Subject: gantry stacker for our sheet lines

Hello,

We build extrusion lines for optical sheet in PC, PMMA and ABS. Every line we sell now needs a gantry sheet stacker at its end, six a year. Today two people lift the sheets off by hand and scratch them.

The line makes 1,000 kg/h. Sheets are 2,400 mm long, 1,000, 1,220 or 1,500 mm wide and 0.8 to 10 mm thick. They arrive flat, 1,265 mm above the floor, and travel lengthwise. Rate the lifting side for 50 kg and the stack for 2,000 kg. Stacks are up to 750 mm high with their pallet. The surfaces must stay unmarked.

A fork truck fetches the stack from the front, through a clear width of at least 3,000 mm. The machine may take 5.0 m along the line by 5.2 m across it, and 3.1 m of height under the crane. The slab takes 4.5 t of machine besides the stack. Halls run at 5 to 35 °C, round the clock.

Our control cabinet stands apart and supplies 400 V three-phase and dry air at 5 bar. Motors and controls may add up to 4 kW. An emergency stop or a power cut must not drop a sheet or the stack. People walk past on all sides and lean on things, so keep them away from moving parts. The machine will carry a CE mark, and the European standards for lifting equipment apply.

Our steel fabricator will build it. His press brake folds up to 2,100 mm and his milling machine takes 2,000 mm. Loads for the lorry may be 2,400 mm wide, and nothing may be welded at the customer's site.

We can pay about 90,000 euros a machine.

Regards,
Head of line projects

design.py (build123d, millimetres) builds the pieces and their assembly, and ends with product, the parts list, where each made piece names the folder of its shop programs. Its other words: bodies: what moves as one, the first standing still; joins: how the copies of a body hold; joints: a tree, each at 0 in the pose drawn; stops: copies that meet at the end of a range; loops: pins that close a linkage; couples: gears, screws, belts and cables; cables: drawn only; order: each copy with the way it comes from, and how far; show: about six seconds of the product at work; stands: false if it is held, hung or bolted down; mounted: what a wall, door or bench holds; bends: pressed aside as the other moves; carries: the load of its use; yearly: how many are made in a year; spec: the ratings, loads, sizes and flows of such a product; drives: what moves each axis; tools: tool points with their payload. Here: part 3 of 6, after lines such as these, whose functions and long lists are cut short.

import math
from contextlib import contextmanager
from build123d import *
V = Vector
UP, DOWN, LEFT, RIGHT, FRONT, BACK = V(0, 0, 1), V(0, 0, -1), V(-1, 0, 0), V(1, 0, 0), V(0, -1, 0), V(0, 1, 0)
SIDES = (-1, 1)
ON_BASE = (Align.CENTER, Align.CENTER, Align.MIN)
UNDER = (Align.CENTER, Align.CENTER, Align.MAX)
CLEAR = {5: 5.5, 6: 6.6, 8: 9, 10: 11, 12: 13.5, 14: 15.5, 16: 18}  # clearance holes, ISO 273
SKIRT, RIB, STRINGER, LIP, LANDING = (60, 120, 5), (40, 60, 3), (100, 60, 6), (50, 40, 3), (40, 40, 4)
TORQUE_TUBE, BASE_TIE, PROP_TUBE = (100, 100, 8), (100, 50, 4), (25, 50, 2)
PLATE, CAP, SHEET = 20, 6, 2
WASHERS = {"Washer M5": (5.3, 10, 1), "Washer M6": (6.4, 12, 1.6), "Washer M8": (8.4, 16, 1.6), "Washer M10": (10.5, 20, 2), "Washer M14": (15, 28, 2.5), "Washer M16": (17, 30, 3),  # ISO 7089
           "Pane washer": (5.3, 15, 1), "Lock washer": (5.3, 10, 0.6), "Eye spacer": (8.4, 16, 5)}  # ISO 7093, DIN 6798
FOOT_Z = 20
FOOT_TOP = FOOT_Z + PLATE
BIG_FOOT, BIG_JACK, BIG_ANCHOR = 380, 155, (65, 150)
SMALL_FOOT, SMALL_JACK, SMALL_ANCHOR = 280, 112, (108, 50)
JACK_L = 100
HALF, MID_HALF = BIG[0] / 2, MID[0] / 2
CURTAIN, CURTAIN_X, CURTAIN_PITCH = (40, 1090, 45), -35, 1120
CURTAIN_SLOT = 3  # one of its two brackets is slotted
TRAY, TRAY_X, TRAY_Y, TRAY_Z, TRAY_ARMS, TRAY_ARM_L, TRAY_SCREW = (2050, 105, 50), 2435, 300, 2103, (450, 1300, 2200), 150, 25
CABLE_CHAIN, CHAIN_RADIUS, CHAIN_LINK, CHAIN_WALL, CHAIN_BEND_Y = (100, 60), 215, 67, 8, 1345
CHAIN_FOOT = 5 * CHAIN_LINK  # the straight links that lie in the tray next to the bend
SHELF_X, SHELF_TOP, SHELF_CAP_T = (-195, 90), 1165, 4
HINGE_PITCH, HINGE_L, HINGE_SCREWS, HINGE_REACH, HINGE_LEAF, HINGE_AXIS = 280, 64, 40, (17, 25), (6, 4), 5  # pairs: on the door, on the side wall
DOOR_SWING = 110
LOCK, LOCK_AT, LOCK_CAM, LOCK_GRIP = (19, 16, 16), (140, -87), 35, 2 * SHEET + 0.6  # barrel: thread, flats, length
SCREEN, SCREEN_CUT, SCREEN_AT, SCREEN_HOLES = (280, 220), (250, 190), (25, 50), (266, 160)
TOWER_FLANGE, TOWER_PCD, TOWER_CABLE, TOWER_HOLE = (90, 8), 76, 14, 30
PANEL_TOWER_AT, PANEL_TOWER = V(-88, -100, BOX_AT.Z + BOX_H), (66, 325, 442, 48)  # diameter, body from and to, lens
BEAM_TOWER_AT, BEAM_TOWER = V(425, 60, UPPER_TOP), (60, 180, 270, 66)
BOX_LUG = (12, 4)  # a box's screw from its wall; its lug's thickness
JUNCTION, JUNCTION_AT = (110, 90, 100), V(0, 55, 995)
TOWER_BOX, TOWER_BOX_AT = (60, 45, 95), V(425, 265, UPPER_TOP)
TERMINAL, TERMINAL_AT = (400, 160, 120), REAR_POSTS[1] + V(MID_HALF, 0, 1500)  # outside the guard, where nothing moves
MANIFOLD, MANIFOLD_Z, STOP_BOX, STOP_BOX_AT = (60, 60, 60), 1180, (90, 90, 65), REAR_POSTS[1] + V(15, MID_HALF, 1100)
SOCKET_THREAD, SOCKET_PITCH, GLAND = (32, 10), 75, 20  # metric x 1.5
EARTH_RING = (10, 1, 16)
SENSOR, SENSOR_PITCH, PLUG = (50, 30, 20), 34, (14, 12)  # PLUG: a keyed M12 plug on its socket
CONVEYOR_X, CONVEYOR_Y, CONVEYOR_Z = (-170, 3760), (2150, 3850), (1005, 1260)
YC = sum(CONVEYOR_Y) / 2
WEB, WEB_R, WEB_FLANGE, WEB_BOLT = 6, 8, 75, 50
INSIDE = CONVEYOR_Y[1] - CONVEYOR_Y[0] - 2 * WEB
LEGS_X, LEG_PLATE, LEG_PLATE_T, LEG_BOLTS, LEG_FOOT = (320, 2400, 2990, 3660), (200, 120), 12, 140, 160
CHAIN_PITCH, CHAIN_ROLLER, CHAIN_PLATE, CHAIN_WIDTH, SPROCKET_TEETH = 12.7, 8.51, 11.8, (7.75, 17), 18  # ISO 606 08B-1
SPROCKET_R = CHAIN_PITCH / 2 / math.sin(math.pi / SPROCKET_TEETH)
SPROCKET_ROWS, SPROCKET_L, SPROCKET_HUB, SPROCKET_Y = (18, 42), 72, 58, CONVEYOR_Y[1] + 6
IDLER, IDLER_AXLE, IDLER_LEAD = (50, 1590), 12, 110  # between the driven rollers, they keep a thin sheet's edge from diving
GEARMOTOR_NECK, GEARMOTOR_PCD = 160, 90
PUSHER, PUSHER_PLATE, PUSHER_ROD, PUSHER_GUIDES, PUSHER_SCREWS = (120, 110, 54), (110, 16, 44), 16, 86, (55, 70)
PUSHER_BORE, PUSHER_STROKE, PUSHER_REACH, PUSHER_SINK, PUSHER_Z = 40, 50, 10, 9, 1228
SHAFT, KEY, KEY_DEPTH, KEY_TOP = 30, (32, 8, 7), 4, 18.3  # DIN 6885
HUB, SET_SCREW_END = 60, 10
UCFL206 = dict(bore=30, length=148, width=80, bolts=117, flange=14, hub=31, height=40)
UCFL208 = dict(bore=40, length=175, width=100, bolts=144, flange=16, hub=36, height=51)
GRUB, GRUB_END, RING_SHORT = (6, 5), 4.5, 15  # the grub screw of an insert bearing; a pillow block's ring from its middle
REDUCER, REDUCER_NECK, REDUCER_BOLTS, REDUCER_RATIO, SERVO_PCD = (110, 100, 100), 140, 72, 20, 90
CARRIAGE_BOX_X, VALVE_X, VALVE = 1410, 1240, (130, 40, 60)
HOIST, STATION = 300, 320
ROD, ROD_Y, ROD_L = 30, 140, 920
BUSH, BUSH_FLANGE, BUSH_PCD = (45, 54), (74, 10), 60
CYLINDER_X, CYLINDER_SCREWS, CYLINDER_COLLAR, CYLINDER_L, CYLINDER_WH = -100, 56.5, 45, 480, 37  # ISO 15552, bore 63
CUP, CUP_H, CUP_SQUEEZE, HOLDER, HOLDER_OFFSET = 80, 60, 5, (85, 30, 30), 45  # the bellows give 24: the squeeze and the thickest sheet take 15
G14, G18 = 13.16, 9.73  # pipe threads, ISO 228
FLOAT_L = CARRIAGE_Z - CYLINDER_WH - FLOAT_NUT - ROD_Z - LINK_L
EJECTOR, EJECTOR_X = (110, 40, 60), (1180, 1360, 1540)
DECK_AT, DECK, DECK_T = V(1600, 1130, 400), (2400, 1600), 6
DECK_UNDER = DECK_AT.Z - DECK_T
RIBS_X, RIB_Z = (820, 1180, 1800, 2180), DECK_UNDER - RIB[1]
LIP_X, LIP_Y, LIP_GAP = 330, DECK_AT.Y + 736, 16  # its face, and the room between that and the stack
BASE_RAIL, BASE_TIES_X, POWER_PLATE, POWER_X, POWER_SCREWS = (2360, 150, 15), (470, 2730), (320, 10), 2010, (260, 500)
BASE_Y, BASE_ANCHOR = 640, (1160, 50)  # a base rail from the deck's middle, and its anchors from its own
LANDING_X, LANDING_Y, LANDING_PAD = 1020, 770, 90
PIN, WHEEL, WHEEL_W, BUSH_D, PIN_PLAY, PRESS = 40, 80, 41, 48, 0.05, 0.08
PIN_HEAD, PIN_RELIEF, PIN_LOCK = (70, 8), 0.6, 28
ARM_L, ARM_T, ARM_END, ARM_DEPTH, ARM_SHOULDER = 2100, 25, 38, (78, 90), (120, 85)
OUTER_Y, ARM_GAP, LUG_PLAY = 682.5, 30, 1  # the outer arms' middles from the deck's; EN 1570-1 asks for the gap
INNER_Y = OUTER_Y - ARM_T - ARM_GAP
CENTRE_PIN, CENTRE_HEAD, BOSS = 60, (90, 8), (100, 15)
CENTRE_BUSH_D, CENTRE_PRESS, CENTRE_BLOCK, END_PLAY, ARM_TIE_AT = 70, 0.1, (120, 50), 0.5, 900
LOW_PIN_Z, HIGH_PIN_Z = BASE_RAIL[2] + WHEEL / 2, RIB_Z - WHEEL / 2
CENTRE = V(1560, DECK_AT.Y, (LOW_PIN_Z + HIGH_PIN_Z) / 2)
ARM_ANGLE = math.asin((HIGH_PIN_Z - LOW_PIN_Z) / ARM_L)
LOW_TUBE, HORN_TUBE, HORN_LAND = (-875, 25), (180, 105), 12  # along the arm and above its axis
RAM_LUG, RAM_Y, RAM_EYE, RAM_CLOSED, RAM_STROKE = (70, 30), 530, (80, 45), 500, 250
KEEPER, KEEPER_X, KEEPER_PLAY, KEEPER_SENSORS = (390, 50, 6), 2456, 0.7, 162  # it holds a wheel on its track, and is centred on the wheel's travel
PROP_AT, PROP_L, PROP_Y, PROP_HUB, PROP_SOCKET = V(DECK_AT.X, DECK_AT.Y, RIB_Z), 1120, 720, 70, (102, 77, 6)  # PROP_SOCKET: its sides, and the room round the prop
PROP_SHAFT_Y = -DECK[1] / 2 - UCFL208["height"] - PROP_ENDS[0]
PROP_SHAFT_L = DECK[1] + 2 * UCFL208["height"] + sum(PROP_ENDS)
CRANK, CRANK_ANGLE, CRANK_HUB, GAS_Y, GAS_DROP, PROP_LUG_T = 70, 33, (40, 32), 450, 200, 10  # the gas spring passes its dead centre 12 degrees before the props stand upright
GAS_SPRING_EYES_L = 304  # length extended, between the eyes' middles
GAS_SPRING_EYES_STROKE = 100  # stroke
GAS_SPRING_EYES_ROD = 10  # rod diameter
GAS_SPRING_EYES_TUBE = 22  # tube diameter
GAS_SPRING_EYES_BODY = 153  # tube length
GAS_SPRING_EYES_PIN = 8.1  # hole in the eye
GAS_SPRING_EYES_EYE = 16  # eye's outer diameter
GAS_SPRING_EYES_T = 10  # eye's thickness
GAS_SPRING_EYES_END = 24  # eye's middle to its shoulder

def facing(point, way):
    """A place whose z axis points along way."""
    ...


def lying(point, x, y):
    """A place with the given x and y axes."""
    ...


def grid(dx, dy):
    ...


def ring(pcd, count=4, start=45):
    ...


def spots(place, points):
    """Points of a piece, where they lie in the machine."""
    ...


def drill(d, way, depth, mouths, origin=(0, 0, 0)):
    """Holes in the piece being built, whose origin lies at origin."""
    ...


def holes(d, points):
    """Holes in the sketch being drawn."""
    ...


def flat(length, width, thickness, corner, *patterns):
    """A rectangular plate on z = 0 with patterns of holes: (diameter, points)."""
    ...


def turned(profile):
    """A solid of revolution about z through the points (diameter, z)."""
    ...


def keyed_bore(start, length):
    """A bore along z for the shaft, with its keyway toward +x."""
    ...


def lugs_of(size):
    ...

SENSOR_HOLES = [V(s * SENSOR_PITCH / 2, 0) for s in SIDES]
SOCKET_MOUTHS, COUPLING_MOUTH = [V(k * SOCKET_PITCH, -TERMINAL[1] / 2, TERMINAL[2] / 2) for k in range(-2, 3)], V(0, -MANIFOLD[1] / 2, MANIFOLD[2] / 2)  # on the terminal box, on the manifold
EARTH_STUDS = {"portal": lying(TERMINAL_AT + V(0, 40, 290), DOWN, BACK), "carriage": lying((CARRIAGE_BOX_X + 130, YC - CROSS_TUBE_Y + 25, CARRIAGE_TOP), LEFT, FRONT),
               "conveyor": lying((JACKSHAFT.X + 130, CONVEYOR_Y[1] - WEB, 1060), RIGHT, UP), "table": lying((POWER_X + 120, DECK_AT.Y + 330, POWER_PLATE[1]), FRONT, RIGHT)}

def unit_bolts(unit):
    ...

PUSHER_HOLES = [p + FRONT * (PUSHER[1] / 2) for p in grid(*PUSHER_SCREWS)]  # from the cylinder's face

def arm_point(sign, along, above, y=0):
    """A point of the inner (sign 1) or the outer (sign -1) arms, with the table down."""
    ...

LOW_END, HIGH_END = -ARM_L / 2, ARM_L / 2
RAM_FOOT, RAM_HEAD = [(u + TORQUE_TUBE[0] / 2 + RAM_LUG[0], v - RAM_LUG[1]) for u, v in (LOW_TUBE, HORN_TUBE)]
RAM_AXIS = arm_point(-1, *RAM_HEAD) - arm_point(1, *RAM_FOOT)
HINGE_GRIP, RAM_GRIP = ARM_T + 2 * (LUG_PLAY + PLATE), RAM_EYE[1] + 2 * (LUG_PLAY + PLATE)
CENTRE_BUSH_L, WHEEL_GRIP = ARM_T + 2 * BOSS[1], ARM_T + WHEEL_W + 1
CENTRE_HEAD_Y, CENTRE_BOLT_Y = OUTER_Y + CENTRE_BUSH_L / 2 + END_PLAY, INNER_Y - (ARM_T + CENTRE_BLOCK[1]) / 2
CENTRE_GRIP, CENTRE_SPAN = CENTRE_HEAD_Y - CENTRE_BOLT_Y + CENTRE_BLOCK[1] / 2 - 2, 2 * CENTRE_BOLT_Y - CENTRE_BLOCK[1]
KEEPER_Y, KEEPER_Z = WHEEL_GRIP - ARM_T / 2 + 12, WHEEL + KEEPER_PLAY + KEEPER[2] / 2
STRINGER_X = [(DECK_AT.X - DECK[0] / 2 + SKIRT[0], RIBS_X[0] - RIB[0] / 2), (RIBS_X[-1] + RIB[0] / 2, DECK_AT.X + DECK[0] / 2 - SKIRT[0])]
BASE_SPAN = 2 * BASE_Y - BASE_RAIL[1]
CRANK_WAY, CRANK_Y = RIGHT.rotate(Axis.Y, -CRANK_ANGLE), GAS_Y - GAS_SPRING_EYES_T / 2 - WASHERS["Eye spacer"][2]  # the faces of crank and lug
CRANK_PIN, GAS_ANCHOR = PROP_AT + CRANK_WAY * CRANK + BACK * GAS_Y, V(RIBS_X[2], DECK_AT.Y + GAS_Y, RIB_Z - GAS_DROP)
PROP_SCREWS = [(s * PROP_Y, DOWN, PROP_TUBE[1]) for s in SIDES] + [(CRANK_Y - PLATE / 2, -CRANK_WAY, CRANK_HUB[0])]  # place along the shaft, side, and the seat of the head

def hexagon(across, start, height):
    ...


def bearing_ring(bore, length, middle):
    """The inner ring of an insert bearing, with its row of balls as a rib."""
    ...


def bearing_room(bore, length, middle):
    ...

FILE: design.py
def make_reducer_output():
    long = REDUCER[0]
    with BuildPart() as output:
        add(turned([(SHAFT if d == 40 else d, z - long / 2) for d, z in bearing_ring(40, long, long / 2)]))
        keyed_bore(-long / 2, long)
    return output.part


def make_reducer_input():  # along z from the output's axis; the servo's shaft is keyed into its end
    with BuildPart() as shaft:
        add(turned([(0, 29.2), (36, 29.2), (36, 72), (44, 72), (44, 80), (36, 80), (36, REDUCER_NECK - 6), (19, REDUCER_NECK - 6), (19, REDUCER_NECK - 37), (0, REDUCER_NECK - 37)]))
        with Locations((9, 0, REDUCER_NECK - 6)):
            Box(6.6, 6, 31, align=UNDER, mode=Mode.SUBTRACT)
    return shaft.part


def make_servo_case():  # 80 mm flange, 70 mm spigot
    with BuildPart() as case:
        with BuildSketch():
            RectangleRounded(80, 80, 5)
            holes(CLEAR[6], ring(SERVO_PCD))
        extrude(amount=8)
        with BuildSketch(Plane.XY.offset(8)):
            Rectangle(80, 80)
            holes(32, grid(80, 80) + grid(70, 70))
        extrude(amount=150)
        with Locations((0, 0, 158)):
            Cylinder(37, 30, align=ON_BASE)  # brake and encoder
        Cylinder(35, 3, align=UNDER)
        with Locations((0, -48, 125), (0, -43, 172)):
            Box(26, 20, 22)  # keyed sockets for power and encoder
        add(turned([(0, -3), (19.1, -3), (19.1, 19.9), (44.1, 19.9), (44.1, 110.1), (0, 110.1)]), mode=Mode.SUBTRACT)
    return case.part


def make_servo_rotor():
    with BuildPart() as rotor:
        add(turned([(0, -35), (19, -35), (19, 20), (44, 20), (44, 110), (0, 110)]))
        with Locations((9, 0, -8)):
            Box(6, 6, 25, align=UNDER)
    return rotor.part


def make_hoist_cylinder():  # its mounting face is z = 0; the rod points down through the rod lock
    with BuildPart() as body:
        for start, height, across in ((0, 100, 75), (100, CYLINDER_L - 140, 71), (CYLINDER_L - 40, 40, 75)):
            with BuildSketch(Plane.XY.offset(start)):
                RectangleRounded(across, across, 8)
            extrude(amount=height)
        Cylinder(CYLINDER_COLLAR / 2, 20, align=UNDER)
        add(turned([(0, -20), (20.1, -20), (20.1, 105), (63, 105), (63, 135 + HOIST), (0, 135 + HOIST)]), mode=Mode.SUBTRACT)
        drill(8, UP, 18, grid(CYLINDER_SCREWS, CYLINDER_SCREWS))
    return body.part


def make_hoist_piston():
    return turned([(0, -CYLINDER_WH - 32), (16, -CYLINDER_WH - 32), (16, -CYLINDER_WH), (20, -CYLINDER_WH), (20, 105 + HOIST), (62.9, 105 + HOIST), (62.9, 135 + HOIST), (0, 135 + HOIST)])


def make_floating_joint():
    return turned([(0, -22), (16, -22), (16, 0), (27, 0), (27, 16), (45, 20), (45, FLOAT_L - 18), (27, FLOAT_L - 14), (27, FLOAT_L), (16, FLOAT_L), (16, FLOAT_L - 28), (0, FLOAT_L - 28)])


def make_ball_bush():  # the flange's seat is z = 0
    with BuildPart() as bush:
        add(turned([(ROD + 0.04, -BUSH[1]), (BUSH[0] - 2, -BUSH[1]), (BUSH[0], 1 - BUSH[1]), (BUSH[0], 0), (BUSH_FLANGE[0], 0), BUSH_FLANGE, (ROD + 0.04, BUSH_FLANGE[1])]))
        drill(CLEAR[6], UP, BUSH_FLANGE[1], ring(BUSH_PCD))
        drill(11, UP, BUSH_FLANGE[1], [p + UP * 4 for p in ring(BUSH_PCD)])
    return bush.part


def make_cup_fitting():
    with BuildPart() as fitting:
        add(turned([(6, -16), (13, -16), (13, 0), (G14, 0), (G14, 9.5), (6, 9.5)]))
        add(hexagon(17, -6, 6))
        Cylinder(3, 30, mode=Mode.SUBTRACT)
    return fitting.part


def make_cup():
    outside = [(21, -6), (21, -16), (73.6, -28.4), (73.6, -31.1), (40, -43.5), (CUP, -CUP_H)]
    return turned(outside + [(d - 8, z) for d, z in reversed(outside)])


def make_push_in_fitting():
    with BuildPart() as fitting:
        add(turned([(5, -6), (G18, -6), (G18, 0), (13, 0), (13, 20), (8, 20), (8, 4), (5, 4)]))
        add(hexagon(14, 0, 4))
        Cylinder(2.5, 12, mode=Mode.SUBTRACT)
    return fitting.part


def lugged_box(size, corner, hole=CLEAR[5], seam=0.8):
    """A closed unit on z = 0, with a screw lug at each end and the seam of its lid."""
    length, width, height = size
    with BuildPart() as unit:
        with BuildSketch():
            RectangleRounded(length, width, corner)
        extrude(amount=height)
        with BuildSketch(Plane.XY.offset(height * seam)):
            Rectangle(length + 2, width + 2)
            RectangleRounded(length - 2, width - 2, corner, mode=Mode.SUBTRACT)
        extrude(amount=1, mode=Mode.SUBTRACT)
        with BuildSketch():
            SlotCenterToCenter(length + 2 * BOX_LUG[0], 18)
            holes(hole, lugs_of(size))
        extrude(amount=BOX_LUG[1])
    return unit.part


def make_junction_box():
    with BuildPart() as box:
        add(lugged_box(JUNCTION, 6))
        with Locations(facing((0, -JUNCTION[1] / 2, 35), FRONT)):
            Cylinder(11, 18, align=ON_BASE)  # cable gland
    return box.part


def make_tower_box():
    return lugged_box(TOWER_BOX, 4)


def make_terminal_box():
    with BuildPart() as box:
        add(lugged_box(TERMINAL, 8))
        drill(SOCKET_THREAD[0], BACK, SOCKET_THREAD[1] + 2, SOCKET_MOUTHS)
    return box.part


def make_air_manifold():
    with BuildPart() as manifold:
        add(lugged_box(MANIFOLD, 2, seam=0.9))
        drill(SOCKET_THREAD[0], BACK, SOCKET_THREAD[1] + 2, [COUPLING_MOUTH])
    return manifold.part


def make_stop_box():
    with BuildPart() as box:
        add(lugged_box(STOP_BOX, 6, seam=0.5))
        drill(22, DOWN, 52, [(0, 0, STOP_BOX[2])])
    return box.part


def make_socket(poles):  # its seat is z = 0
    d, length = SOCKET_THREAD
    with BuildPart() as socket:
        add(turned([(0, -length), (d, -length), (d, 0), (42, 0), (42, 6), (38, 6), (38, 30), (32, 30), (32, 12), (0, 12)]))
        with Locations((15, 0, 12)):
            Box(4, 4, 18, align=ON_BASE)  # the key
        with Locations(*[p + UP * 12 for p in ring(20, poles, 180 / poles)]):
            Cylinder(min(1.5, 10 / poles), 12, align=ON_BASE)
    return socket.part


def make_air_coupling():
    d, length = SOCKET_THREAD
    return turned([(8, -length), (d, -length), (d, 0), (42, 0), (42, 6), (16, 6), (16, 16), (12, 18), (12, 24), (14, 26), (12, 32), (8, 32)])


def make_cable_gland():  # its seat is z = 0
    with BuildPart() as gland:
        add(hexagon(24, 0, 16))
        add(turned([(0, -9), (GLAND, -9), (GLAND, 0), (23, 0), (23, 20), (17, 26), (0, 26)]))
        Cylinder(6, 60, mode=Mode.SUBTRACT)
    return gland.part


def chain_band(depth):
    """The cable chain's bend from the side, with its foot and one straight link at the top."""
    with BuildSketch(Plane.YZ) as band:
        Circle(CHAIN_RADIUS + depth / 2)
        Circle(CHAIN_RADIUS - depth / 2, mode=Mode.SUBTRACT)
        Rectangle(2 * CHAIN_RADIUS, 4 * CHAIN_RADIUS, align=(Align.MIN, Align.CENTER), mode=Mode.SUBTRACT)
        for s, length in zip(SIDES, (CHAIN_FOOT, CHAIN_LINK)):
            with Locations((length / 2, s * CHAIN_RADIUS)):
                Rectangle(length, depth)
    return band.sketch


def make_chain_bend():
    wide, high = CABLE_CHAIN
    inside, links = wide / 2 - CHAIN_WALL, round(math.pi * CHAIN_RADIUS / CHAIN_LINK)
    pivots = PolarLocations(CHAIN_RADIUS, links + 1, 90, 180, endpoint=True).local_locations
    pivots += [Location((y, -CHAIN_RADIUS), -90) for y in range(CHAIN_LINK, CHAIN_FOOT, CHAIN_LINK)]
    with BuildPart() as bend:
        extrude(chain_band(high), wide / 2, both=True)
        chamfer([edge for k in (0, -1) for edge in bend.faces().sort_by(Axis.X)[k].edges()], 2)
        extrude(chain_band(high + 2) - chain_band(high - CHAIN_WALL), inside, both=True, mode=Mode.SUBTRACT)
        extrude(chain_band(high - 2 * CHAIN_WALL), inside, both=True, mode=Mode.SUBTRACT)
        for size, shift, reach in (((high + 4, CHAIN_LINK / 2), 0, inside), ((high / 2, 6), high / 2, wide / 2)):  # between the crossbars, and between the links
            with BuildSketch(Plane.YZ):
                with Locations(*[pivot * Pos(shift, 0) for pivot in pivots]):
                    Rectangle(*size)
            extrude(amount=reach, both=True, mode=Mode.SUBTRACT)
    return bend.part


def make_chain_end():  # the bracket at each end of the cable chain
    wide, high = CABLE_CHAIN
    screw_spots = [V(s * TRAY_SCREW, 0, CHAIN_WALL) for s in SIDES]
    with BuildPart() as bracket:
        Box(wide, CHAIN_LINK, high, align=ON_BASE)
        chamfer(bracket.edges().filter_by(Axis.Y), 2)
        with Locations((0, 0, CHAIN_WALL)):
            Box(wide - 2 * CHAIN_WALL, CHAIN_LINK, high, align=ON_BASE, mode=Mode.SUBTRACT)
        drill(CLEAR[5], DOWN, CHAIN_WALL, screw_spots)
        drill(12, DOWN, CHAIN_WALL / 2, screw_spots)
    return bracket.part


def make_ring_terminal():  # the wire leaves along +x
    across, thickness, reach = EARTH_RING
    with BuildPart() as terminal:
        with BuildSketch():
            Circle(across / 2)
            Rectangle(reach, 4.8, align=(Align.MIN, Align.CENTER))
            Circle(WASHERS["Washer M5"][0] / 2, mode=Mode.SUBTRACT)
        extrude(amount=thickness)
        with Locations(facing((reach, 0, 2.9), LEFT)):
            Cylinder(2.8, 6, align=ON_BASE)
    return terminal.part


def make_valve():
    with BuildPart() as valve:
        add(lugged_box(VALVE, 2, seam=0.6))
        with Locations((0, 0, VALVE[2])):
            Cylinder(PLUG[0] / 2, PLUG[1], align=ON_BASE)
    return valve.part


def make_ejector():
    return lugged_box(EJECTOR, 2, CLEAR[8], 0.6)


def make_sensor():
    with BuildPart() as sensor:
        add(flat(*SENSOR, 3, (CLEAR[5], SENSOR_HOLES)))
        with Locations(facing((0, -SENSOR[1] / 2, SENSOR[2] / 2), FRONT)):
            Cylinder(PLUG[0] / 2, PLUG[1], align=ON_BASE)
    return sensor.part


def make_sheet_sensor():  # its lens looks along +y
    with BuildPart() as sensor:
        add(make_sensor())
        with Locations(facing((0, SENSOR[1] / 2, SENSOR[2] / 2), BACK)):
            Cylinder(7, 1, align=ON_BASE)
    return sensor.part


def make_light_curtain():
    width, length, depth = CURTAIN
    with BuildPart() as curtain:
        Box(width, length, depth, align=ON_BASE)
        fillet(curtain.edges().filter_by(Axis.Y).group_by(Axis.Z)[-1], 8)
        with Locations((0, 0, depth)):
            Box(14, length - 40, 2, mode=Mode.SUBTRACT)  # the window of its beams
        add(flat(24, CURTAIN_PITCH + 20, BOX_LUG[1], 4, (CLEAR[5], [(0, -CURTAIN_PITCH / 2)])))
        with BuildSketch():
            with Locations((0, CURTAIN_PITCH / 2)):
                SlotCenterToCenter(CURTAIN_SLOT, CLEAR[5], rotation=90)
        extrude(amount=BOX_LUG[1], mode=Mode.SUBTRACT)
    return curtain.part

def tower_base(size, stem):
    d, start, end, _ = size
    with BuildPart() as base:
        add(turned([(TOWER_CABLE, 0), (TOWER_FLANGE[0], 0), TOWER_FLANGE, *stem, (d, start), (d, end), (0, end), (0, start), (TOWER_CABLE, start)]))
        drill(CLEAR[5], UP, TOWER_FLANGE[1], ring(TOWER_PCD, 3, 60))
    return base.part


def make_panel_tower():
    return tower_base(PANEL_TOWER, [(36, TOWER_FLANGE[1]), (30, 25), (22, 25), (22, PANEL_TOWER[1])])


def make_beam_tower():
    return tower_base(BEAM_TOWER, [(52, TOWER_FLANGE[1]), (52, 100), (26, 100), (40, BEAM_TOWER[1] - 15)])


def make_lens(size):
    d, high = size[0], size[3]
    return turned([(0, 0), (d - 2, 0), (d, 2), (d, high / 2 - 1), (d - 1.5, high / 2), (d, high / 2 + 1), (d, high - 2), (d - 2, high), (0, high)])


def make_tower_cap(size):
    return turned([(0, 0), (size[0], 0), (size[0], 5), (size[0] - 8, 8), (0, 8)])


def make_screen_bezel():  # its seat on the door is z = 0
    with BuildPart() as screen:
        add(flat(*SCREEN, 9, 6))
        Box(SCREEN_CUT[0] - 4, SCREEN_CUT[1] - 4, 45, align=UNDER)
        with Locations((0, 0, 9)):
            Box(*SCREEN_CUT, 2, align=UNDER, mode=Mode.SUBTRACT)
        drill(5, UP, 7.5, grid(*SCREEN_HOLES))
    return screen.part


def make_screen_glass():
    with BuildPart() as glass:
        with Locations((0, 0, 7)):
            Box(SCREEN_CUT[0] - 3, SCREEN_CUT[1] - 3, 1.5, align=ON_BASE)
    return glass.part


def make_button():
    return turned([(0, -45), (21, -45), (21, -14), (22, -14), (22, 0), (30, 0), (30, 12), (24, 12), (24, 20), (0, 21)])


def make_warning_lamp():
    return turned([(0, -45), (21, -45), (21, -14), (22, -14), (22, 0), (50, 0), (50, 10), (44, 24), (26, 32), (0, 34)])


def make_stop_shroud():
    with BuildPart() as shroud:
        add(turned([(0, -50), (21, -50), (21, -14), (22, -14), (22, 0), (76, 0), (76, 40), (68, 40), (68, 5), (30, 5), (30, 20), (0, 20)]))
        with Locations((0, 0, 14)):
            with GridLocations(56, 1, 2, 1):
                Box(24, 36, 30, align=ON_BASE, mode=Mode.SUBTRACT)  # finger gaps
    return shroud.part


def make_stop_head():
    return turned([(0, 20), (24, 20), (24, 28), (40, 30), (40, 38), (30, 43), (0, 44)])


HINGE_PIN = Plane((-HINGE_AXIS, 0, HINGE_AXIS), z_dir=BACK)  # the door's face is z = 0, the side wall's x = 0


def make_fixed_leaf():
    with BuildPart() as leaf:
        with BuildSketch(Plane.XZ):
            with Locations(Location((-HINGE_AXIS, HINGE_AXIS), DOOR_SWING)):
                Circle(6)
                Polygon((0, -HINGE_AXIS), (11, -HINGE_AXIS), (11, -1), (2, 5), align=None)  # the stop that the open door meets
        extrude(amount=HINGE_L / 2, both=True)
        Box(HINGE_L, HINGE_L / 2 + 0.2, HINGE_L, mode=Mode.SUBTRACT)
        Box(HINGE_LEAF[1], HINGE_L, 42, align=(Align.MAX, Align.CENTER, Align.MAX))
        with Locations(HINGE_PIN):
            Cylinder(7.5, HINGE_L / 2 + 0.2, mode=Mode.SUBTRACT)
            Cylinder(2.5, HINGE_L)
        drill(CLEAR[5], LEFT, HINGE_LEAF[1], [(0, s * HINGE_SCREWS / 2, -HINGE_REACH[1] - SHEET) for s in SIDES])
    return leaf.part


def make_door_leaf():
    with BuildPart() as leaf:
        for start, length in ((8, HINGE_L), (-HINGE_AXIS, HINGE_L / 2)):
            with Locations((start, 0, 0)):
                Box(24 - start, length, HINGE_LEAF[0], align=(Align.MIN, Align.CENTER, Align.MIN))
        with Locations(HINGE_PIN):
            Cylinder(6, HINGE_L / 2)
            Cylinder(2.53, HINGE_L, mode=Mode.SUBTRACT)
        drill(5, UP, HINGE_LEAF[0], [(HINGE_REACH[0], s * HINGE_SCREWS / 2, 0) for s in SIDES])
    return leaf.part


def make_lock_barrel():  # its seat on the door is z = 0
    d, flats, length = LOCK
    with BuildPart() as barrel:
        Cylinder(d / 2, length, align=UNDER)
        Box(d, flats, 2 * length, mode=Mode.INTERSECT)
        Cone(11.5, 10.5, 2.5, align=ON_BASE)
        Cylinder(6.55, 3 * length, mode=Mode.SUBTRACT)
    return barrel.part


def make_lock_cam():  # locked, its cranked tongue points along +x
    root, crank = -LOCK[2] - 0.1, 16
    with BuildPart() as cam:
        add(turned([(0, root), (13, root), (13, 2.5), (0, 2.5)]))
        with BuildSketch(Plane.XZ):
            Polygon((-8, root), (-8, root - 2), (crank + 2, root - 2), (crank + 2, -LOCK_GRIP - 2), (LOCK_CAM, -LOCK_GRIP - 2), (LOCK_CAM, -LOCK_GRIP), (crank, -LOCK_GRIP), (crank, root), align=None)
        extrude(amount=8, both=True)
        with Locations((0, 0, 2.5)):
            Box(2.3, 7.8, 12, align=UNDER, mode=Mode.SUBTRACT)  # for the key
    return cam.part


def make_sprocket():  # along z from its inner face, with a gap between teeth at +x
    seat, flare = CHAIN_ROLLER / 2 + 0.1, 25
    touch = V(0, seat).rotate(Axis.Z, flare)
    with BuildSketch() as gap:
        Circle(seat)
        Polygon(touch, touch + V(9, 0).rotate(Axis.Z, flare), V(touch.X, -touch.Y) + V(9, 0).rotate(Axis.Z, -flare), (touch.X, -touch.Y), align=None)
    with BuildSketch() as teeth:
        Circle(SPROCKET_R + 2.6)
        with PolarLocations(SPROCKET_R, SPROCKET_TEETH):
            add(gap.sketch, mode=Mode.SUBTRACT)
    with BuildPart() as sprocket:
        Cylinder(SPROCKET_HUB / 2, SPROCKET_L, align=ON_BASE)
        for z in SPROCKET_ROWS:
            extrude(Pos(0, 0, z) * teeth.sketch, 3.6, both=True)
        keyed_bore(0, SPROCKET_L)
        drill(8, LEFT, SPROCKET_HUB / 2 - KEY_TOP + 1, [(SPROCKET_HUB / 2, 0, SPROCKET_L - SET_SCREW_END)])
    return sprocket.part


def make_chain(links, phase=0.0):  # round two sprockets on the x axis; the plates are drawn as two bands
    span, step = links * CHAIN_PITCH, 360 / SPROCKET_TEETH
    half = []
    for s in (k + phase for k in range(links + SPROCKET_TEETH // 2)):
        half.append(V(s * CHAIN_PITCH, SPROCKET_R) if s < links else V(span, 0) + V(0, SPROCKET_R).rotate(Axis.Z, (links - s) * step))
    with BuildPart() as chain:
        with BuildSketch(*[Plane.XY.offset(z) for z in (CHAIN_WIDTH[0] / 2, -CHAIN_WIDTH[1] / 2)]):
            with Locations((span / 2, 0)):
                SlotCenterToCenter(span, 2 * SPROCKET_R + CHAIN_PLATE)
                SlotCenterToCenter(span, 2 * SPROCKET_R - CHAIN_PLATE, mode=Mode.SUBTRACT)
        extrude(amount=(CHAIN_WIDTH[1] - CHAIN_WIDTH[0]) / 2)
        with Locations(*half, *[V(span, 0) - p for p in half]):
            Cylinder(CHAIN_ROLLER / 2, CHAIN_WIDTH[0])
    return chain.part


def make_gearmotor_case():  # the flange's face is z = 0, the output runs along z, the motor hangs toward -y
    with BuildPart() as case:
        Cylinder(56, GEARMOTOR_NECK - 46, align=ON_BASE)
        with Locations((0, 0, GEARMOTOR_NECK)):
            Box(130, 120, 92)
        with Locations(facing((45, -60, GEARMOTOR_NECK), FRONT)):
            add(turned([(0, 0), (80, 0), (80, 30), (120, 30), (120, 42), (150, 50), (150, 200), (158, 200), (158, 265), (130, 280), (0, 280)]))
        with Locations((45, -180, GEARMOTOR_NECK + 90)):
            Box(90, 90, 50)  # terminal box
        add(bearing_room(40, GEARMOTOR_NECK + 46, GEARMOTOR_NECK), mode=Mode.SUBTRACT)
        drill(8, UP, 18, ring(GEARMOTOR_PCD))
    return case.part


def make_gearmotor_output():
    with BuildPart() as output:
        add(turned([(SHAFT if d == 40 else d, max(z, 10)) for d, z in bearing_ring(40, GEARMOTOR_NECK + 46, GEARMOTOR_NECK)]))
        keyed_bore(0, GEARMOTOR_NECK + 46)
    return output.part


def make_pusher_cylinder():  # its face is y = 0, and the rods point along +y
    wide, long, high = PUSHER
    tops = [p + UP * (high / 2) for p in PUSHER_HOLES]
    with BuildPart() as body:
        Box(wide, long, high, align=(Align.CENTER, Align.MAX, Align.CENTER))
        chamfer(body.edges().filter_by(Axis.Y), 2)
        drill(PUSHER_ROD + 0.05, FRONT, long, [(s * PUSHER_GUIDES / 2, 0, 0) for s in SIDES])
        drill(PUSHER_ROD + 0.1, FRONT, 20, [(0, 0, 0)])
        drill(PUSHER_BORE, FRONT, 20 + PUSHER_STROKE, [(0, -20, 0)])
        drill(CLEAR[6], DOWN, high, tops)
        drill(11, DOWN, PUSHER_SINK, tops)
    return body.part


def make_pusher_rod():  # run out, with its two guide rods and their plate
    out = PUSHER_REACH + PUSHER_STROKE
    with BuildPart() as rod:
        with Locations((0, out, 0)):
            Box(*PUSHER_PLATE, align=(Align.CENTER, Align.MIN, Align.CENTER))
        with Locations(*[facing((s * PUSHER_GUIDES / 2, out, 0), FRONT) for s in SIDES]):
            Cylinder(PUSHER_ROD / 2, out + PUSHER[1] - 10, align=ON_BASE)
        with Locations(facing((0, 0, 0), BACK)):
            add(turned([(0, -40), (PUSHER_BORE - 0.1, -40), (PUSHER_BORE - 0.1, -20), (PUSHER_ROD, -20), (PUSHER_ROD, out), (0, out)]))
        drill(8, DOWN, 18, [(0, out + PUSHER_PLATE[1] / 2, PUSHER_PLATE[2] / 2)])
    return rod.part


def make_idler_axle():  # along z from its middle, with its rows of balls as ribs
    balls = IDLER[1] / 2 - 10
    half = [(IDLER_AXLE, balls - 4), (24, balls - 4), (24, balls + 4), (IDLER_AXLE, balls + 4), (IDLER_AXLE, INSIDE / 2), (8, INSIDE / 2), (8, INSIDE / 2 - 18), (0, INSIDE / 2 - 18)]
    return turned([(d, -z) for d, z in reversed(half)] + half)


def make_idler_roller():
    (d, length), bore = IDLER, IDLER_AXLE + 0.1
    end = length / 2
    half = [(d - 3, end - 20), (bore, end - 20), (bore, end - 14.05), (24.1, end - 14.05), (24.1, end - 5.95), (bore, end - 5.95), (bore, end), (d - 4, end), (d, end - 2)]
    return turned([(d, -z) for d, z in reversed(half)] + half)


def make_ram_barrel():  # from its pin along +z; the pin runs along x
    eye, wide = RAM_EYE
    with BuildPart() as barrel:
        add(turned([(0, 52), (115, 52), (115, RAM_CLOSED - 60), (100, RAM_CLOSED - 52), (56.1, RAM_CLOSED - 52), (56.1, 140 + RAM_STROKE), (100, 140 + RAM_STROKE), (100, 90), (0, 90)]))
        with BuildSketch(Plane.YZ):
            Circle(eye / 2)
            Rectangle(eye, 54, align=(Align.CENTER, Align.MIN))
            Circle(PIN / 2, mode=Mode.SUBTRACT)
        extrude(amount=wide / 2, both=True)
        with Locations(facing((0, 52, 75), BACK)):
            Cylinder(16, 18, align=ON_BASE)  # port with its hose-burst valve, G3/8
    return barrel.part


def make_ram_rod():
    eye, wide = RAM_EYE
    with BuildPart() as rod:
        add(turned([(0, 90), (99.9, 90), (99.9, 140), (56, 140), (56, RAM_CLOSED - 50), (0, RAM_CLOSED - 50)]))
        with BuildSketch(Plane.YZ):
            with Locations((0, RAM_CLOSED)):
                Circle(eye / 2)
                Rectangle(56, 52, align=(Align.CENTER, Align.MAX))
                Circle(PIN / 2, mode=Mode.SUBTRACT)
        extrude(amount=wide / 2, both=True)
    return rod.part


def make_power_unit():  # tank, valve block and motor in a row along y
    with BuildPart() as unit:
        add(flat(POWER_SCREWS[0] + 30, POWER_SCREWS[1] + 30, 6, 8, (CLEAR[8], grid(*POWER_SCREWS))))
        with Locations((0, -215, 6)):
            Box(210, 330, 190, align=ON_BASE)
        with Locations((0, -10, 6)):
            Box(130, 80, 170, align=ON_BASE)
        with Locations(facing((0, 30, 105), BACK)):
            add(turned([(0, 0), (140, 0), (140, 15), (176, 25), (176, 240), (186, 240), (186, 310), (150, 330), (0, 330)]))
        with Locations((105, 130, 105)):
            Box(50, 100, 100)  # terminal box
        with Locations((0, -10, 176), (0, -320, 196)):
            Cylinder(20, 35, align=ON_BASE)  # coil of the lowering valve, filler cap
    return unit.part


def gas_spring_eyes_helper(x, way):
    with BuildPart() as eye:  # a flat eye at x, its neck pointing along way
        Cylinder(GAS_SPRING_EYES_EYE / 2, GAS_SPRING_EYES_T)
        with Locations((way * (GAS_SPRING_EYES_END - 3) / 2, 0, 0)):
            Box(GAS_SPRING_EYES_END - 3, 0.8 * GAS_SPRING_EYES_EYE, GAS_SPRING_EYES_T)
        with Locations(Location((way * (GAS_SPRING_EYES_END - 1.5), 0, 0), (0, 90, 0))):
            Cylinder(0.45 * GAS_SPRING_EYES_EYE, 3)  # the round shoulder
        Cylinder(GAS_SPRING_EYES_PIN / 2, GAS_SPRING_EYES_T, mode=Mode.SUBTRACT)
    return eye.part.moved(Location((x, 0, 0)))


def make_gas_spring_eyes_tube():
    with BuildPart() as tube:
        with Locations(Location((GAS_SPRING_EYES_END, 0, 0), (0, 90, 0))):
            Cylinder(GAS_SPRING_EYES_TUBE / 2, GAS_SPRING_EYES_BODY, align=(Align.CENTER, Align.CENTER, Align.MIN))
        fillet(tube.faces().sort_by(Axis.X)[0].edges(), 0.2 * GAS_SPRING_EYES_TUBE)
        fillet(tube.faces().sort_by(Axis.X)[-1].edges(), 0.1 * GAS_SPRING_EYES_TUBE)
        with Locations(Location((GAS_SPRING_EYES_END + GAS_SPRING_EYES_BODY - 0.6 * GAS_SPRING_EYES_TUBE, 0, 0), (0, 90, 0))):
            Torus(GAS_SPRING_EYES_TUBE / 2 + 0.6, 1.2, mode=Mode.SUBTRACT)  # the groove rolled in to hold the rod's guide
        with Locations(Location((GAS_SPRING_EYES_END + GAS_SPRING_EYES_BODY, 0, 0), (0, 90, 0))):
            Cylinder(GAS_SPRING_EYES_ROD / 2 + 0.1, GAS_SPRING_EYES_BODY - 6, align=(Align.CENTER, Align.CENTER, Align.MAX), mode=Mode.SUBTRACT)
        add(gas_spring_eyes_helper(0, 1))
    return tube.part


def make_gas_spring_eyes_rod():
    with BuildPart() as rod:
        with Locations(Location((GAS_SPRING_EYES_L - GAS_SPRING_EYES_END, 0, 0), (0, 90, 0))):
            Cylinder(GAS_SPRING_EYES_ROD / 2, GAS_SPRING_EYES_L - 2 * GAS_SPRING_EYES_END - 8 - GAS_SPRING_EYES_STROKE, align=(Align.CENTER, Align.CENTER, Align.MAX))  # its inner end stops short of the tube's end when pushed in
        add(gas_spring_eyes_helper(GAS_SPRING_EYES_L, -1))
    return rod.part


# Where each copy lies, what it is joined to, and the order in which it goes in

places, bodies, joins, benches = {}, {"frame": []}, [], [[]]


def copy(piece, place, body="frame"):
    places.setdefault(piece, []).append(place)
    name = f"{piece}-{len(places[piece])}"
    bodies.setdefault(body, []).append(name)
    return name


def step(names, way, travel, **more):
    """way: where the copies come from, or a list of straight moves from their place outward."""
    route = {"path": [list(move) for move in way]} if isinstance(way, list) else {"from": list(way), "travel": travel}
    benches[-1].append({"put": list(names), **route, **more})


def put(piece, place, way=UP, travel=300, body="frame", **joined):
    """One copy, brought from way; joined: weld=[copies] and the like."""
    name = copy(piece, place, body)
    step([name], way, travel)
    joins.extend([name, other, kind] for kind, others in joined.items() for other in others)
    return name


def put_all(piece, spread, way=UP, travel=300, body="frame", **joined):
    """Copies that don't touch each other, in one step."""
    names = [copy(piece, place, body) for place in spread]
    step(names, way, travel)
    joins.extend([name, other, kind] for name in names for kind, others in joined.items() for other in others)
    return names


def put_unit(parts, way, travel):
    """The parts of one bought unit: (piece, place, body)."""
    names = [copy(*part) for part in parts]
    step(names, way, travel)
    return names


def screws(piece, mouths, way, grip, body="frame"):
    """Screws whose heads bear grip away from the tapped mouths."""
    return put_all(piece, [facing(V(p) + way * grip, way) for p in mouths], way, int(piece.rpartition("x")[2]) + 5, body)


def screws_singly(piece, mouths, way, grip, travel):
    """The same in the frame, one after the other."""
    return [put(piece, facing(V(p) + way * grip, way), way, travel) for p in mouths]


def washered(piece, mouths, way, grip, body="frame", washer=None):
    """Screws on washers."""
    washer = washer or "Washer " + piece.rpartition(" ")[2].partition("x")[0]
    put_all(washer, [facing(V(p) + way * grip, way) for p in mouths], way, 10, body)
    screws(piece, mouths, way, grip + WASHERS[washer][2], body)


def earth_stud(on, body="frame"):
    """A ring terminal on a serrated washer, which bites through the paint."""
    place, height = EARTH_STUDS[on], 0
    out = spots(place, [UP])[0] - place.position
    for piece, thickness in (("Lock washer", WASHERS["Lock washer"][2]), ("Ring terminal", EARTH_RING[1])):
        put(piece, place * Pos(0, 0, height), out, 20, body)
        height += thickness
    washered("Cap screw M5x8", [place.position], out, height, body)


@contextmanager
def aside(name, way=UP, travel=300):
    """What is built on its own and then goes in as one."""
    benches.append([])
    yield
    steps = benches.pop()
    benches[-1].append({"group": name, "steps": steps})
    step(["@" + name], way, travel)


def gussets(piece, corner, outs, reach, way, *onto):
    for out in outs:
        put(piece, lying(corner + out * reach, out, way), out, 150, weld=onto)


def erect(piece, at, outs, half=HALF):
    """A post on its foot plate, with gussets."""
    big = half == HALF
    foot = put("Big foot" if big else "Small foot", Pos(at + UP * FOOT_Z))
    post = put(piece, Pos(at + UP * FOOT_TOP), weld=[foot])
    gussets("Foot gusset" if big else "Gusset", at + UP * FOOT_TOP, outs, half, UP, foot, post)
    return post


def level(at, big):
    """Jack screws with their lock nuts, and anchors, in a foot plate."""
    pitch = 2 * (BIG_JACK if big else SMALL_JACK)
    corners = [at + p for p in grid(pitch, pitch)]
    for p in corners:
        put("Nut M20", Pos(p + UP * FOOT_TOP), UP, 30)
    jacks = screws_singly("Bolt M20x100", corners, UP, JACK_L, 400)
    anchors = [V(BIG_ANCHOR[0], s * BIG_ANCHOR[1]) if big else V(s * SMALL_ANCHOR[0], SMALL_ANCHOR[1]) for s in SIDES]
    return jacks + [put("Post anchor", Pos(at + p), UP, 400) for p in anchors]


def pin(piece, head, out, lock, body, *onward):
    """A greased pin whose head seats at head, with its lock screw toward lock."""
    put(piece, Plane(head, x_dir=lock, z_dir=out).location, [out * 100, *onward], body=body)
    put("Cap screw M6x20", facing(head + lock * PIN_LOCK + out * PIN_HEAD[1], out), [out * 100, *onward], body=body)
    put("Grease nipple", facing(head + out * PIN_HEAD[1], out), [out * 100, *onward], body=body)


def bearing_unit(kind, at, out, way, body, on="frame"):
    """An oval flanged unit whose hub points toward out, pushed on from way."""
    put_unit([(f"{kind} bearing", Plane(V(at), x_dir=RIGHT, z_dir=out).location, on), (f"{kind} bearing ring", keyed_up(at, out), body)], way, 130)


def bearing_bolts(kind, at, out, on="frame", *onward):
    """Through the unit's wall. It gives back where the unit's grub screw meets the shaft's axis."""
    unit, wall = (UCFL206, WEB) if kind == "Flange" else (UCFL208, SKIRT[2])
    mouths = [V(at) + p for p in unit_bolts(unit)]
    put_all("Bolt M14x35", [facing(p - out * wall, -out) for p in mouths], [-out * 100, *onward], body=on)
    put_all("Nut M14", [facing(p + out * unit["flange"], out) for p in mouths], out, 30, on)
    return V(at) + out * (unit["height"] - GRUB_END)


def flange_bearing(kind, at, out, body, on="frame", *onward):
    bearing_unit(kind, at, out, out, body, on)
    return bearing_bolts(kind, at, out, on, *onward)


def grub_screw(on_axis, body, shaft=SHAFT):
    screws("Set screw M6x5", [on_axis], UP, shaft / 2 + GRUB[1], body)


def lugged(piece, place, size, body="frame"):
    out = (place * Pos(UP)).position - place.position
    put(piece, place, out, 50, body)
    screws("Button screw M5x10", spots(place, lugs_of(size)), out, BOX_LUG[1], body)


def key(on_axis, along, out, body):
    return put("Key", Plane(on_axis + out * (SHAFT / 2 - KEY_DEPTH), x_dir=along, z_dir=out).location, out, 20, body)


def keyed_up(point, along):
    """A place on a shaft, with z along it and the keyway up."""
    return Plane(V(point), x_dir=UP, z_dir=along).location


def set_screw(on_axis, body):
    screws("Set screw M8x12", [on_axis], UP, SHAFT / 2 - KEY_DEPTH + KEY[2] + 12, body)


# The scissor table
ALONG_ARM = {s: (arm_point(s, 1, 0) - CENTRE, arm_point(s, 0, 1) - CENTRE) for s in SIDES}  # the arms' x and y axes
LUG_OFFSET, RAM_LUG_OFFSET = (HINGE_GRIP - PLATE) / 2, (RAM_GRIP - PLATE) / 2
ENDS = {-1: "front", 1: "rear"}

KEEPER_SHIFT = 90  # so far along its track a wheel is clear of its keeper


def keeper(y, z, to_wheel, rise, body, track):
    along = to_wheel.cross(rise)
    return put("Wheel keeper", lying(V(KEEPER_X, DECK_AT.Y + y, z) + to_wheel * KEEPER_Y - along * (KEEPER[0] / 2), along, to_wheel), rise, 100, body, weld=[track])


base_rails = [put("Base rail", Pos(DECK_AT.X, DECK_AT.Y - BASE_Y))]
for x in BASE_TIES_X:
    put("Base tie", Pos(x, DECK_AT.Y - BASE_SPAN / 2, BASE_TIE[1] / 2), weld=base_rails)
power_plate = put("Power plate", Pos(POWER_X, DECK_AT.Y), weld=base_rails)
base_rails.append(put("Base rail", Pos(DECK_AT.X, DECK_AT.Y + BASE_Y) * Rot(0, 0, 180), weld=["Base tie-1", "Base tie-2", power_plate]))
for s, rail in zip(SIDES, base_rails):
    put_all("Hinge lug", [lying(arm_point(1, LOW_END, 0, s * INNER_Y + k * LUG_OFFSET), RIGHT, UP) for k in SIDES], weld=[rail])
    keeper(s * OUTER_Y, BASE_RAIL[2], FRONT * s, UP, "frame", rail)
    pad_y, socket_x = DECK_AT.Y + s * (BASE_Y + (BASE_RAIL[1] + LANDING_PAD) / 2), PROP_AT.X - PROP_TUBE[1] / 2
    for x in (DECK_AT.X - LANDING_X, DECK_AT.X + LANDING_X):
        put("Landing post", Pos(x, DECK_AT.Y + s * LANDING_Y, BASE_RAIL[2]), weld=[put("Landing pad", Pos(x, pad_y), weld=[rail])])
    put("Prop socket", Pos(socket_x, DECK_AT.Y + s * PROP_Y, BASE_RAIL[2]), weld=[rail, put("Landing pad", Pos(socket_x, pad_y), weld=[rail])])
earth_stud("table")
floor_anchors = put_all("Base anchor", [Pos(DECK_AT.X + p.X, DECK_AT.Y + p.Y) for p in grid(2 * BASE_ANCHOR[0], 2 * (BASE_Y - BASE_ANCHOR[1]))], UP, 100)
TABLE_SENSORS = [lying((KEEPER_X + s * KEEPER_SENSORS, DECK_AT.Y + OUTER_Y - KEEPER_Y - KEEPER[2], LOW_PIN_Z), UP, LEFT) for s in SIDES]
put_all("Sensor", TABLE_SENSORS)
screws("Cap screw M5x25", [p for place in TABLE_SENSORS for p in spots(place, SENSOR_HOLES)], FRONT, SENSOR[2])


def scissor_frame(sign, body, arm, middle, tubes, bushed, end, wheel_side):
    """Two arms and their cross tubes, with the rams' lugs, the centre pivot's bosses, bushes and wheels."""
    axes = ALONG_ARM[sign]
    span, slant = 2 * middle - ARM_T, Rot(0, -sign * math.degrees(ARM_ANGLE), 0)
    arms, crosses, seats = [], [], {}
    for s in SIDES:
        with aside(f"{ENDS[s]} {arm.lower()}", BACK, 100):  # its centre is bored like this, and the frame is then welded on a mandrel
            arms.append(put(arm, lying(CENTRE + BACK * (s * middle), *axes), body=body, weld=crosses))
            if sign > 0:
                seats[s] = [put("Centre block", lying(CENTRE + BACK * (s * CENTRE_BOLT_Y), *axes), FRONT * s, 100, body, weld=arms[-1:] + ["Centre tube-1"])]
            else:
                seats[s] = [put("Centre boss", lying(CENTRE + BACK * (s * middle + k * (ARM_T + BOSS[1]) / 2), *axes), BACK * k, 50, body, weld=arms[-1:]) for k in SIDES]
        if s < 0:
            crosses = [put(tube, Pos(arm_point(sign, *at, -span / 2)) * slant, BACK, 100, body, weld=arms) for tube, at in tubes]
        if s < 0 < sign:
            put("Centre tube", Pos(CENTRE + FRONT * (CENTRE_SPAN / 2)) * slant, BACK, 100, body)
    eye = RAM_FOOT if sign > 0 else RAM_HEAD
    put_all("Ram lug", [lying(arm_point(sign, *eye, s * RAM_Y + k * RAM_LUG_OFFSET), *axes) for s in SIDES for k in SIDES], axes[0], 100, body, weld=crosses[:1])
    for s, name in zip(SIDES, arms):
        out = BACK * s
        put("Arm bush", facing(arm_point(sign, bushed, 0, s * (middle - ARM_T / 2)), out), out, 40, body, press=[name])
        if sign < 0:
            put("Centre bush", facing(CENTRE + out * (middle - CENTRE_BUSH_L / 2), out), out, 70, body, press=[name, *seats[s]])
        to_wheel, wheel = out * wheel_side, f"{ENDS[s]} {'upper' if sign > 0 else 'lower'} wheel"
        head = arm_point(sign, end, 0, s * middle) - to_wheel * (ARM_T / 2)
        pin("Wheel pin", head, -to_wheel, axes[0] * -sign, body)
        with aside(wheel, to_wheel, 60):
            seat = facing(head + to_wheel * (ARM_T + 0.5), to_wheel)
            put("Wheel bush", seat, to_wheel, 50, wheel, press=[put("Wheel", seat, body=wheel)])
        put("Circlip", facing(head + to_wheel * (WHEEL_GRIP + 0.05), to_wheel), to_wheel, 15, body)


with aside("outer arms", [RIGHT * KEEPER_SHIFT, UP * 500]):
    scissor_frame(-1, "outer arms", "Outer arm", OUTER_Y, [("Outer tube", HORN_TUBE)], HIGH_END, LOW_END, -1)
with aside("inner arms", [V(1000, 0, 60), UP * 500]):
    scissor_frame(1, "inner arms", "Inner arm", INNER_Y, [("Inner tube", LOW_TUBE), ("Arm tie", (ARM_TIE_AT, 0))], LOW_END, HIGH_END, 1)
for s in SIDES:
    pin("Hinge pin", arm_point(1, LOW_END, 0, s * (INNER_Y + HINGE_GRIP / 2)), BACK * s, RIGHT, "frame")
RAM_WAY = RAM_AXIS.normalized()
for s in SIDES:
    out = BACK * s
    across = ALONG_ARM[1][1]
    put("Thrust ring", facing(CENTRE + out * (INNER_Y + (ARM_T + END_PLAY) / 2), out), RIGHT, 250, "inner arms")
    put("Centre pin", Plane(CENTRE + out * CENTRE_HEAD_Y, x_dir=across, z_dir=out).location, out, 200, "inner arms")
    screws("Bolt M12x120", [CENTRE + out * CENTRE_BOLT_Y], across, CENTRE_BLOCK[0] / 2, "inner arms")
    put("Grease nipple", facing(CENTRE + out * (CENTRE_HEAD_Y + CENTRE_HEAD[1]), out), out, 100, "inner arms")
    foot, head = arm_point(1, *RAM_FOOT, s * RAM_Y), arm_point(-1, *RAM_HEAD, s * RAM_Y)
    put_unit([("Ram barrel", Plane(foot, x_dir=BACK, z_dir=RAM_WAY).location, f"{ENDS[s]} barrel"),
              ("Ram rod", Plane(head - RAM_WAY * RAM_CLOSED, x_dir=BACK, z_dir=RAM_WAY).location, f"{ENDS[s]} ram")], RAM_WAY.cross(BACK), 400)
    pin("Ram pin", foot - out * (RAM_GRIP / 2), -out, -ALONG_ARM[1][0], "inner arms")
    pin("Ram pin", head - out * (RAM_GRIP / 2), -out, -ALONG_ARM[-1][0], "outer arms")
put("Power unit", Pos(POWER_X, DECK_AT.Y, POWER_PLATE[1]))
screws("Cap screw M8x14", [V(POWER_X, DECK_AT.Y, POWER_PLATE[1]) + p for p in grid(*POWER_SCREWS)], UP, 6)

GAS_WAY, GAS_FITTED = (GAS_ANCHOR - CRANK_PIN).normalized(), (GAS_ANCHOR - CRANK_PIN).length
with aside("deck", [LEFT * KEEPER_SHIFT, UP * 400]):
    middle = V(DECK_AT.X, DECK_AT.Y, DECK_UNDER - SKIRT[1] / 2)
    front = put("Long skirt", Pos(middle + FRONT * ((DECK[1] - SKIRT[0]) / 2)), body="deck")
    ends = put_all("End skirt", [Pos(middle + RIGHT * (s * (DECK[0] - SKIRT[0]) / 2)) * Rot(0, 0, s * 90) for s in SIDES], body="deck", weld=[front])
    rear = put("Long skirt", Pos(middle + BACK * ((DECK[1] - SKIRT[0]) / 2)) * Rot(0, 0, 180), body="deck", weld=ends)
    ribs = put_all("Deck rib", [Pos(x, DECK_AT.Y - DECK[1] / 2 + SKIRT[0], RIB_Z + RIB[1] / 2) for x in RIBS_X], body="deck", weld=[front, rear])
    for s in SIDES:
        y, z = DECK_AT.Y + s * OUTER_Y, RIB_Z + STRINGER[1] / 2
        stringer = put("Hinge stringer", Pos(STRINGER_X[0][0], y, z), body="deck", weld=[ends[0], ribs[0]])
        keeper(s * INNER_Y, RIB_Z, BACK * s, DOWN, "deck", put("Track stringer", Pos(STRINGER_X[1][0], y, z), body="deck", weld=[ends[1], ribs[-1]]))
        put_all("Hinge lug", [lying(arm_point(-1, HIGH_END, 0, s * OUTER_Y + k * LUG_OFFSET), RIGHT, DOWN) for k in SIDES], DOWN, 150, "deck", weld=[stringer])
    put("Prop lug", lying(GAS_ANCHOR + FRONT * (GAS_Y - CRANK_Y), RIGHT, UP), DOWN, 100, "deck", weld=ribs[2:3])
    plate = put("Deck plate", Pos(DECK_AT + DOWN * DECK_T), body="deck", weld=[front, rear, *ends, *ribs])
    lip_at = V(LIP_X + SHELF_CAP_T, LIP_Y + LIP[0] / 2, DECK_AT.Z + LIP[1] / 2)
    lip = put("Deck lip", Pos(lip_at), body="deck", weld=[plate])
    put("Lip cap", lying(lip_at, FRONT, UP), LEFT, 50, "deck", weld=[lip])
    put("Lip cap", lying((DECK_AT.X + DECK[0] / 2 - SHELF_CAP_T, lip_at.Y, lip_at.Z), BACK, UP), RIGHT, 50, "deck", weld=[lip])
    grubs = [flange_bearing("Deck", PROP_AT + BACK * (s * DECK[1] / 2), BACK * s, "props", "deck") for s in SIDES]
    for s, end in ENDS.items():
        with aside(f"{end} prop", DOWN, 200):
            hub = put("Prop hub", lying(PROP_AT + BACK * (s * PROP_Y), RIGHT, UP), body="props")
            put("Service prop", Pos(PROP_AT + V(PROP_HUB, s * PROP_Y, -PROP_TUBE[1] / 2)), RIGHT, 50, "props", weld=[hub])
    put("Prop crank", lying(PROP_AT + BACK * (CRANK_Y - PLATE / 2), CRANK_WAY, CRANK_WAY.cross(BACK)), DOWN, 200, "props")
    put("Prop shaft", keyed_up(PROP_AT + BACK * PROP_SHAFT_Y, BACK), FRONT, PROP_SHAFT_L, "props")
    for y, out, seat in PROP_SCREWS:
        screws(f"Cap screw M8x{seat}", [PROP_AT + BACK * y], out, seat, "props")
    for grub in grubs:
        grub_screw(grub, "props", PIN)
    eyes = [(facing(at + FRONT * (GAS_Y - CRANK_Y), BACK), body) for at, body in ((CRANK_PIN, "props"), (GAS_ANCHOR, "deck"))]
    for seat, body in eyes:
        put("Eye spacer", seat, BACK, 20, body)
    spring = Plane(CRANK_PIN, x_dir=GAS_WAY, z_dir=BACK).location
    put_unit([("Gas spring tube", spring, "gas tube"), ("Gas spring rod", spring * Pos(GAS_FITTED - GAS_SPRING_EYES_L, 0), "gas rod")], BACK, 50)
    for seat, body in eyes:
        put("Shoulder screw", seat, BACK, 40, body)
for s in SIDES:
    pin("Hinge pin", arm_point(-1, HIGH_END, 0, s * (OUTER_Y - HINGE_GRIP / 2)), FRONT * s, RIGHT, "deck", DOWN * 80, LEFT * 250)

# The conveyor
WEB_IN = (CONVEYOR_Y[0] + WEB, CONVEYOR_Y[1] - WEB)
LEG_TOP = CONVEYOR_Z[0] - LEG_PLATE_T


def slot_nuts(points, along, out, travel, body="frame", piece="Slot nut"):
    put_all(piece, [Plane(V(p), x_dir=along, z_dir=out).location for p in points], along, travel, body)


def leg_bolts(y):
    under = [V(x + s * LEG_BOLTS / 2, y, CONVEYOR_Z[0]) for x in LEGS_X for s in SIDES]
    put_all("Nut M10", [Pos(p + UP * WEB) for p in under], UP, 15)
    put_all("Bolt M10x30", [facing(p + DOWN * LEG_PLATE_T, DOWN) for p in under], [DOWN * 120, BACK * math.copysign(200, y - YC)])
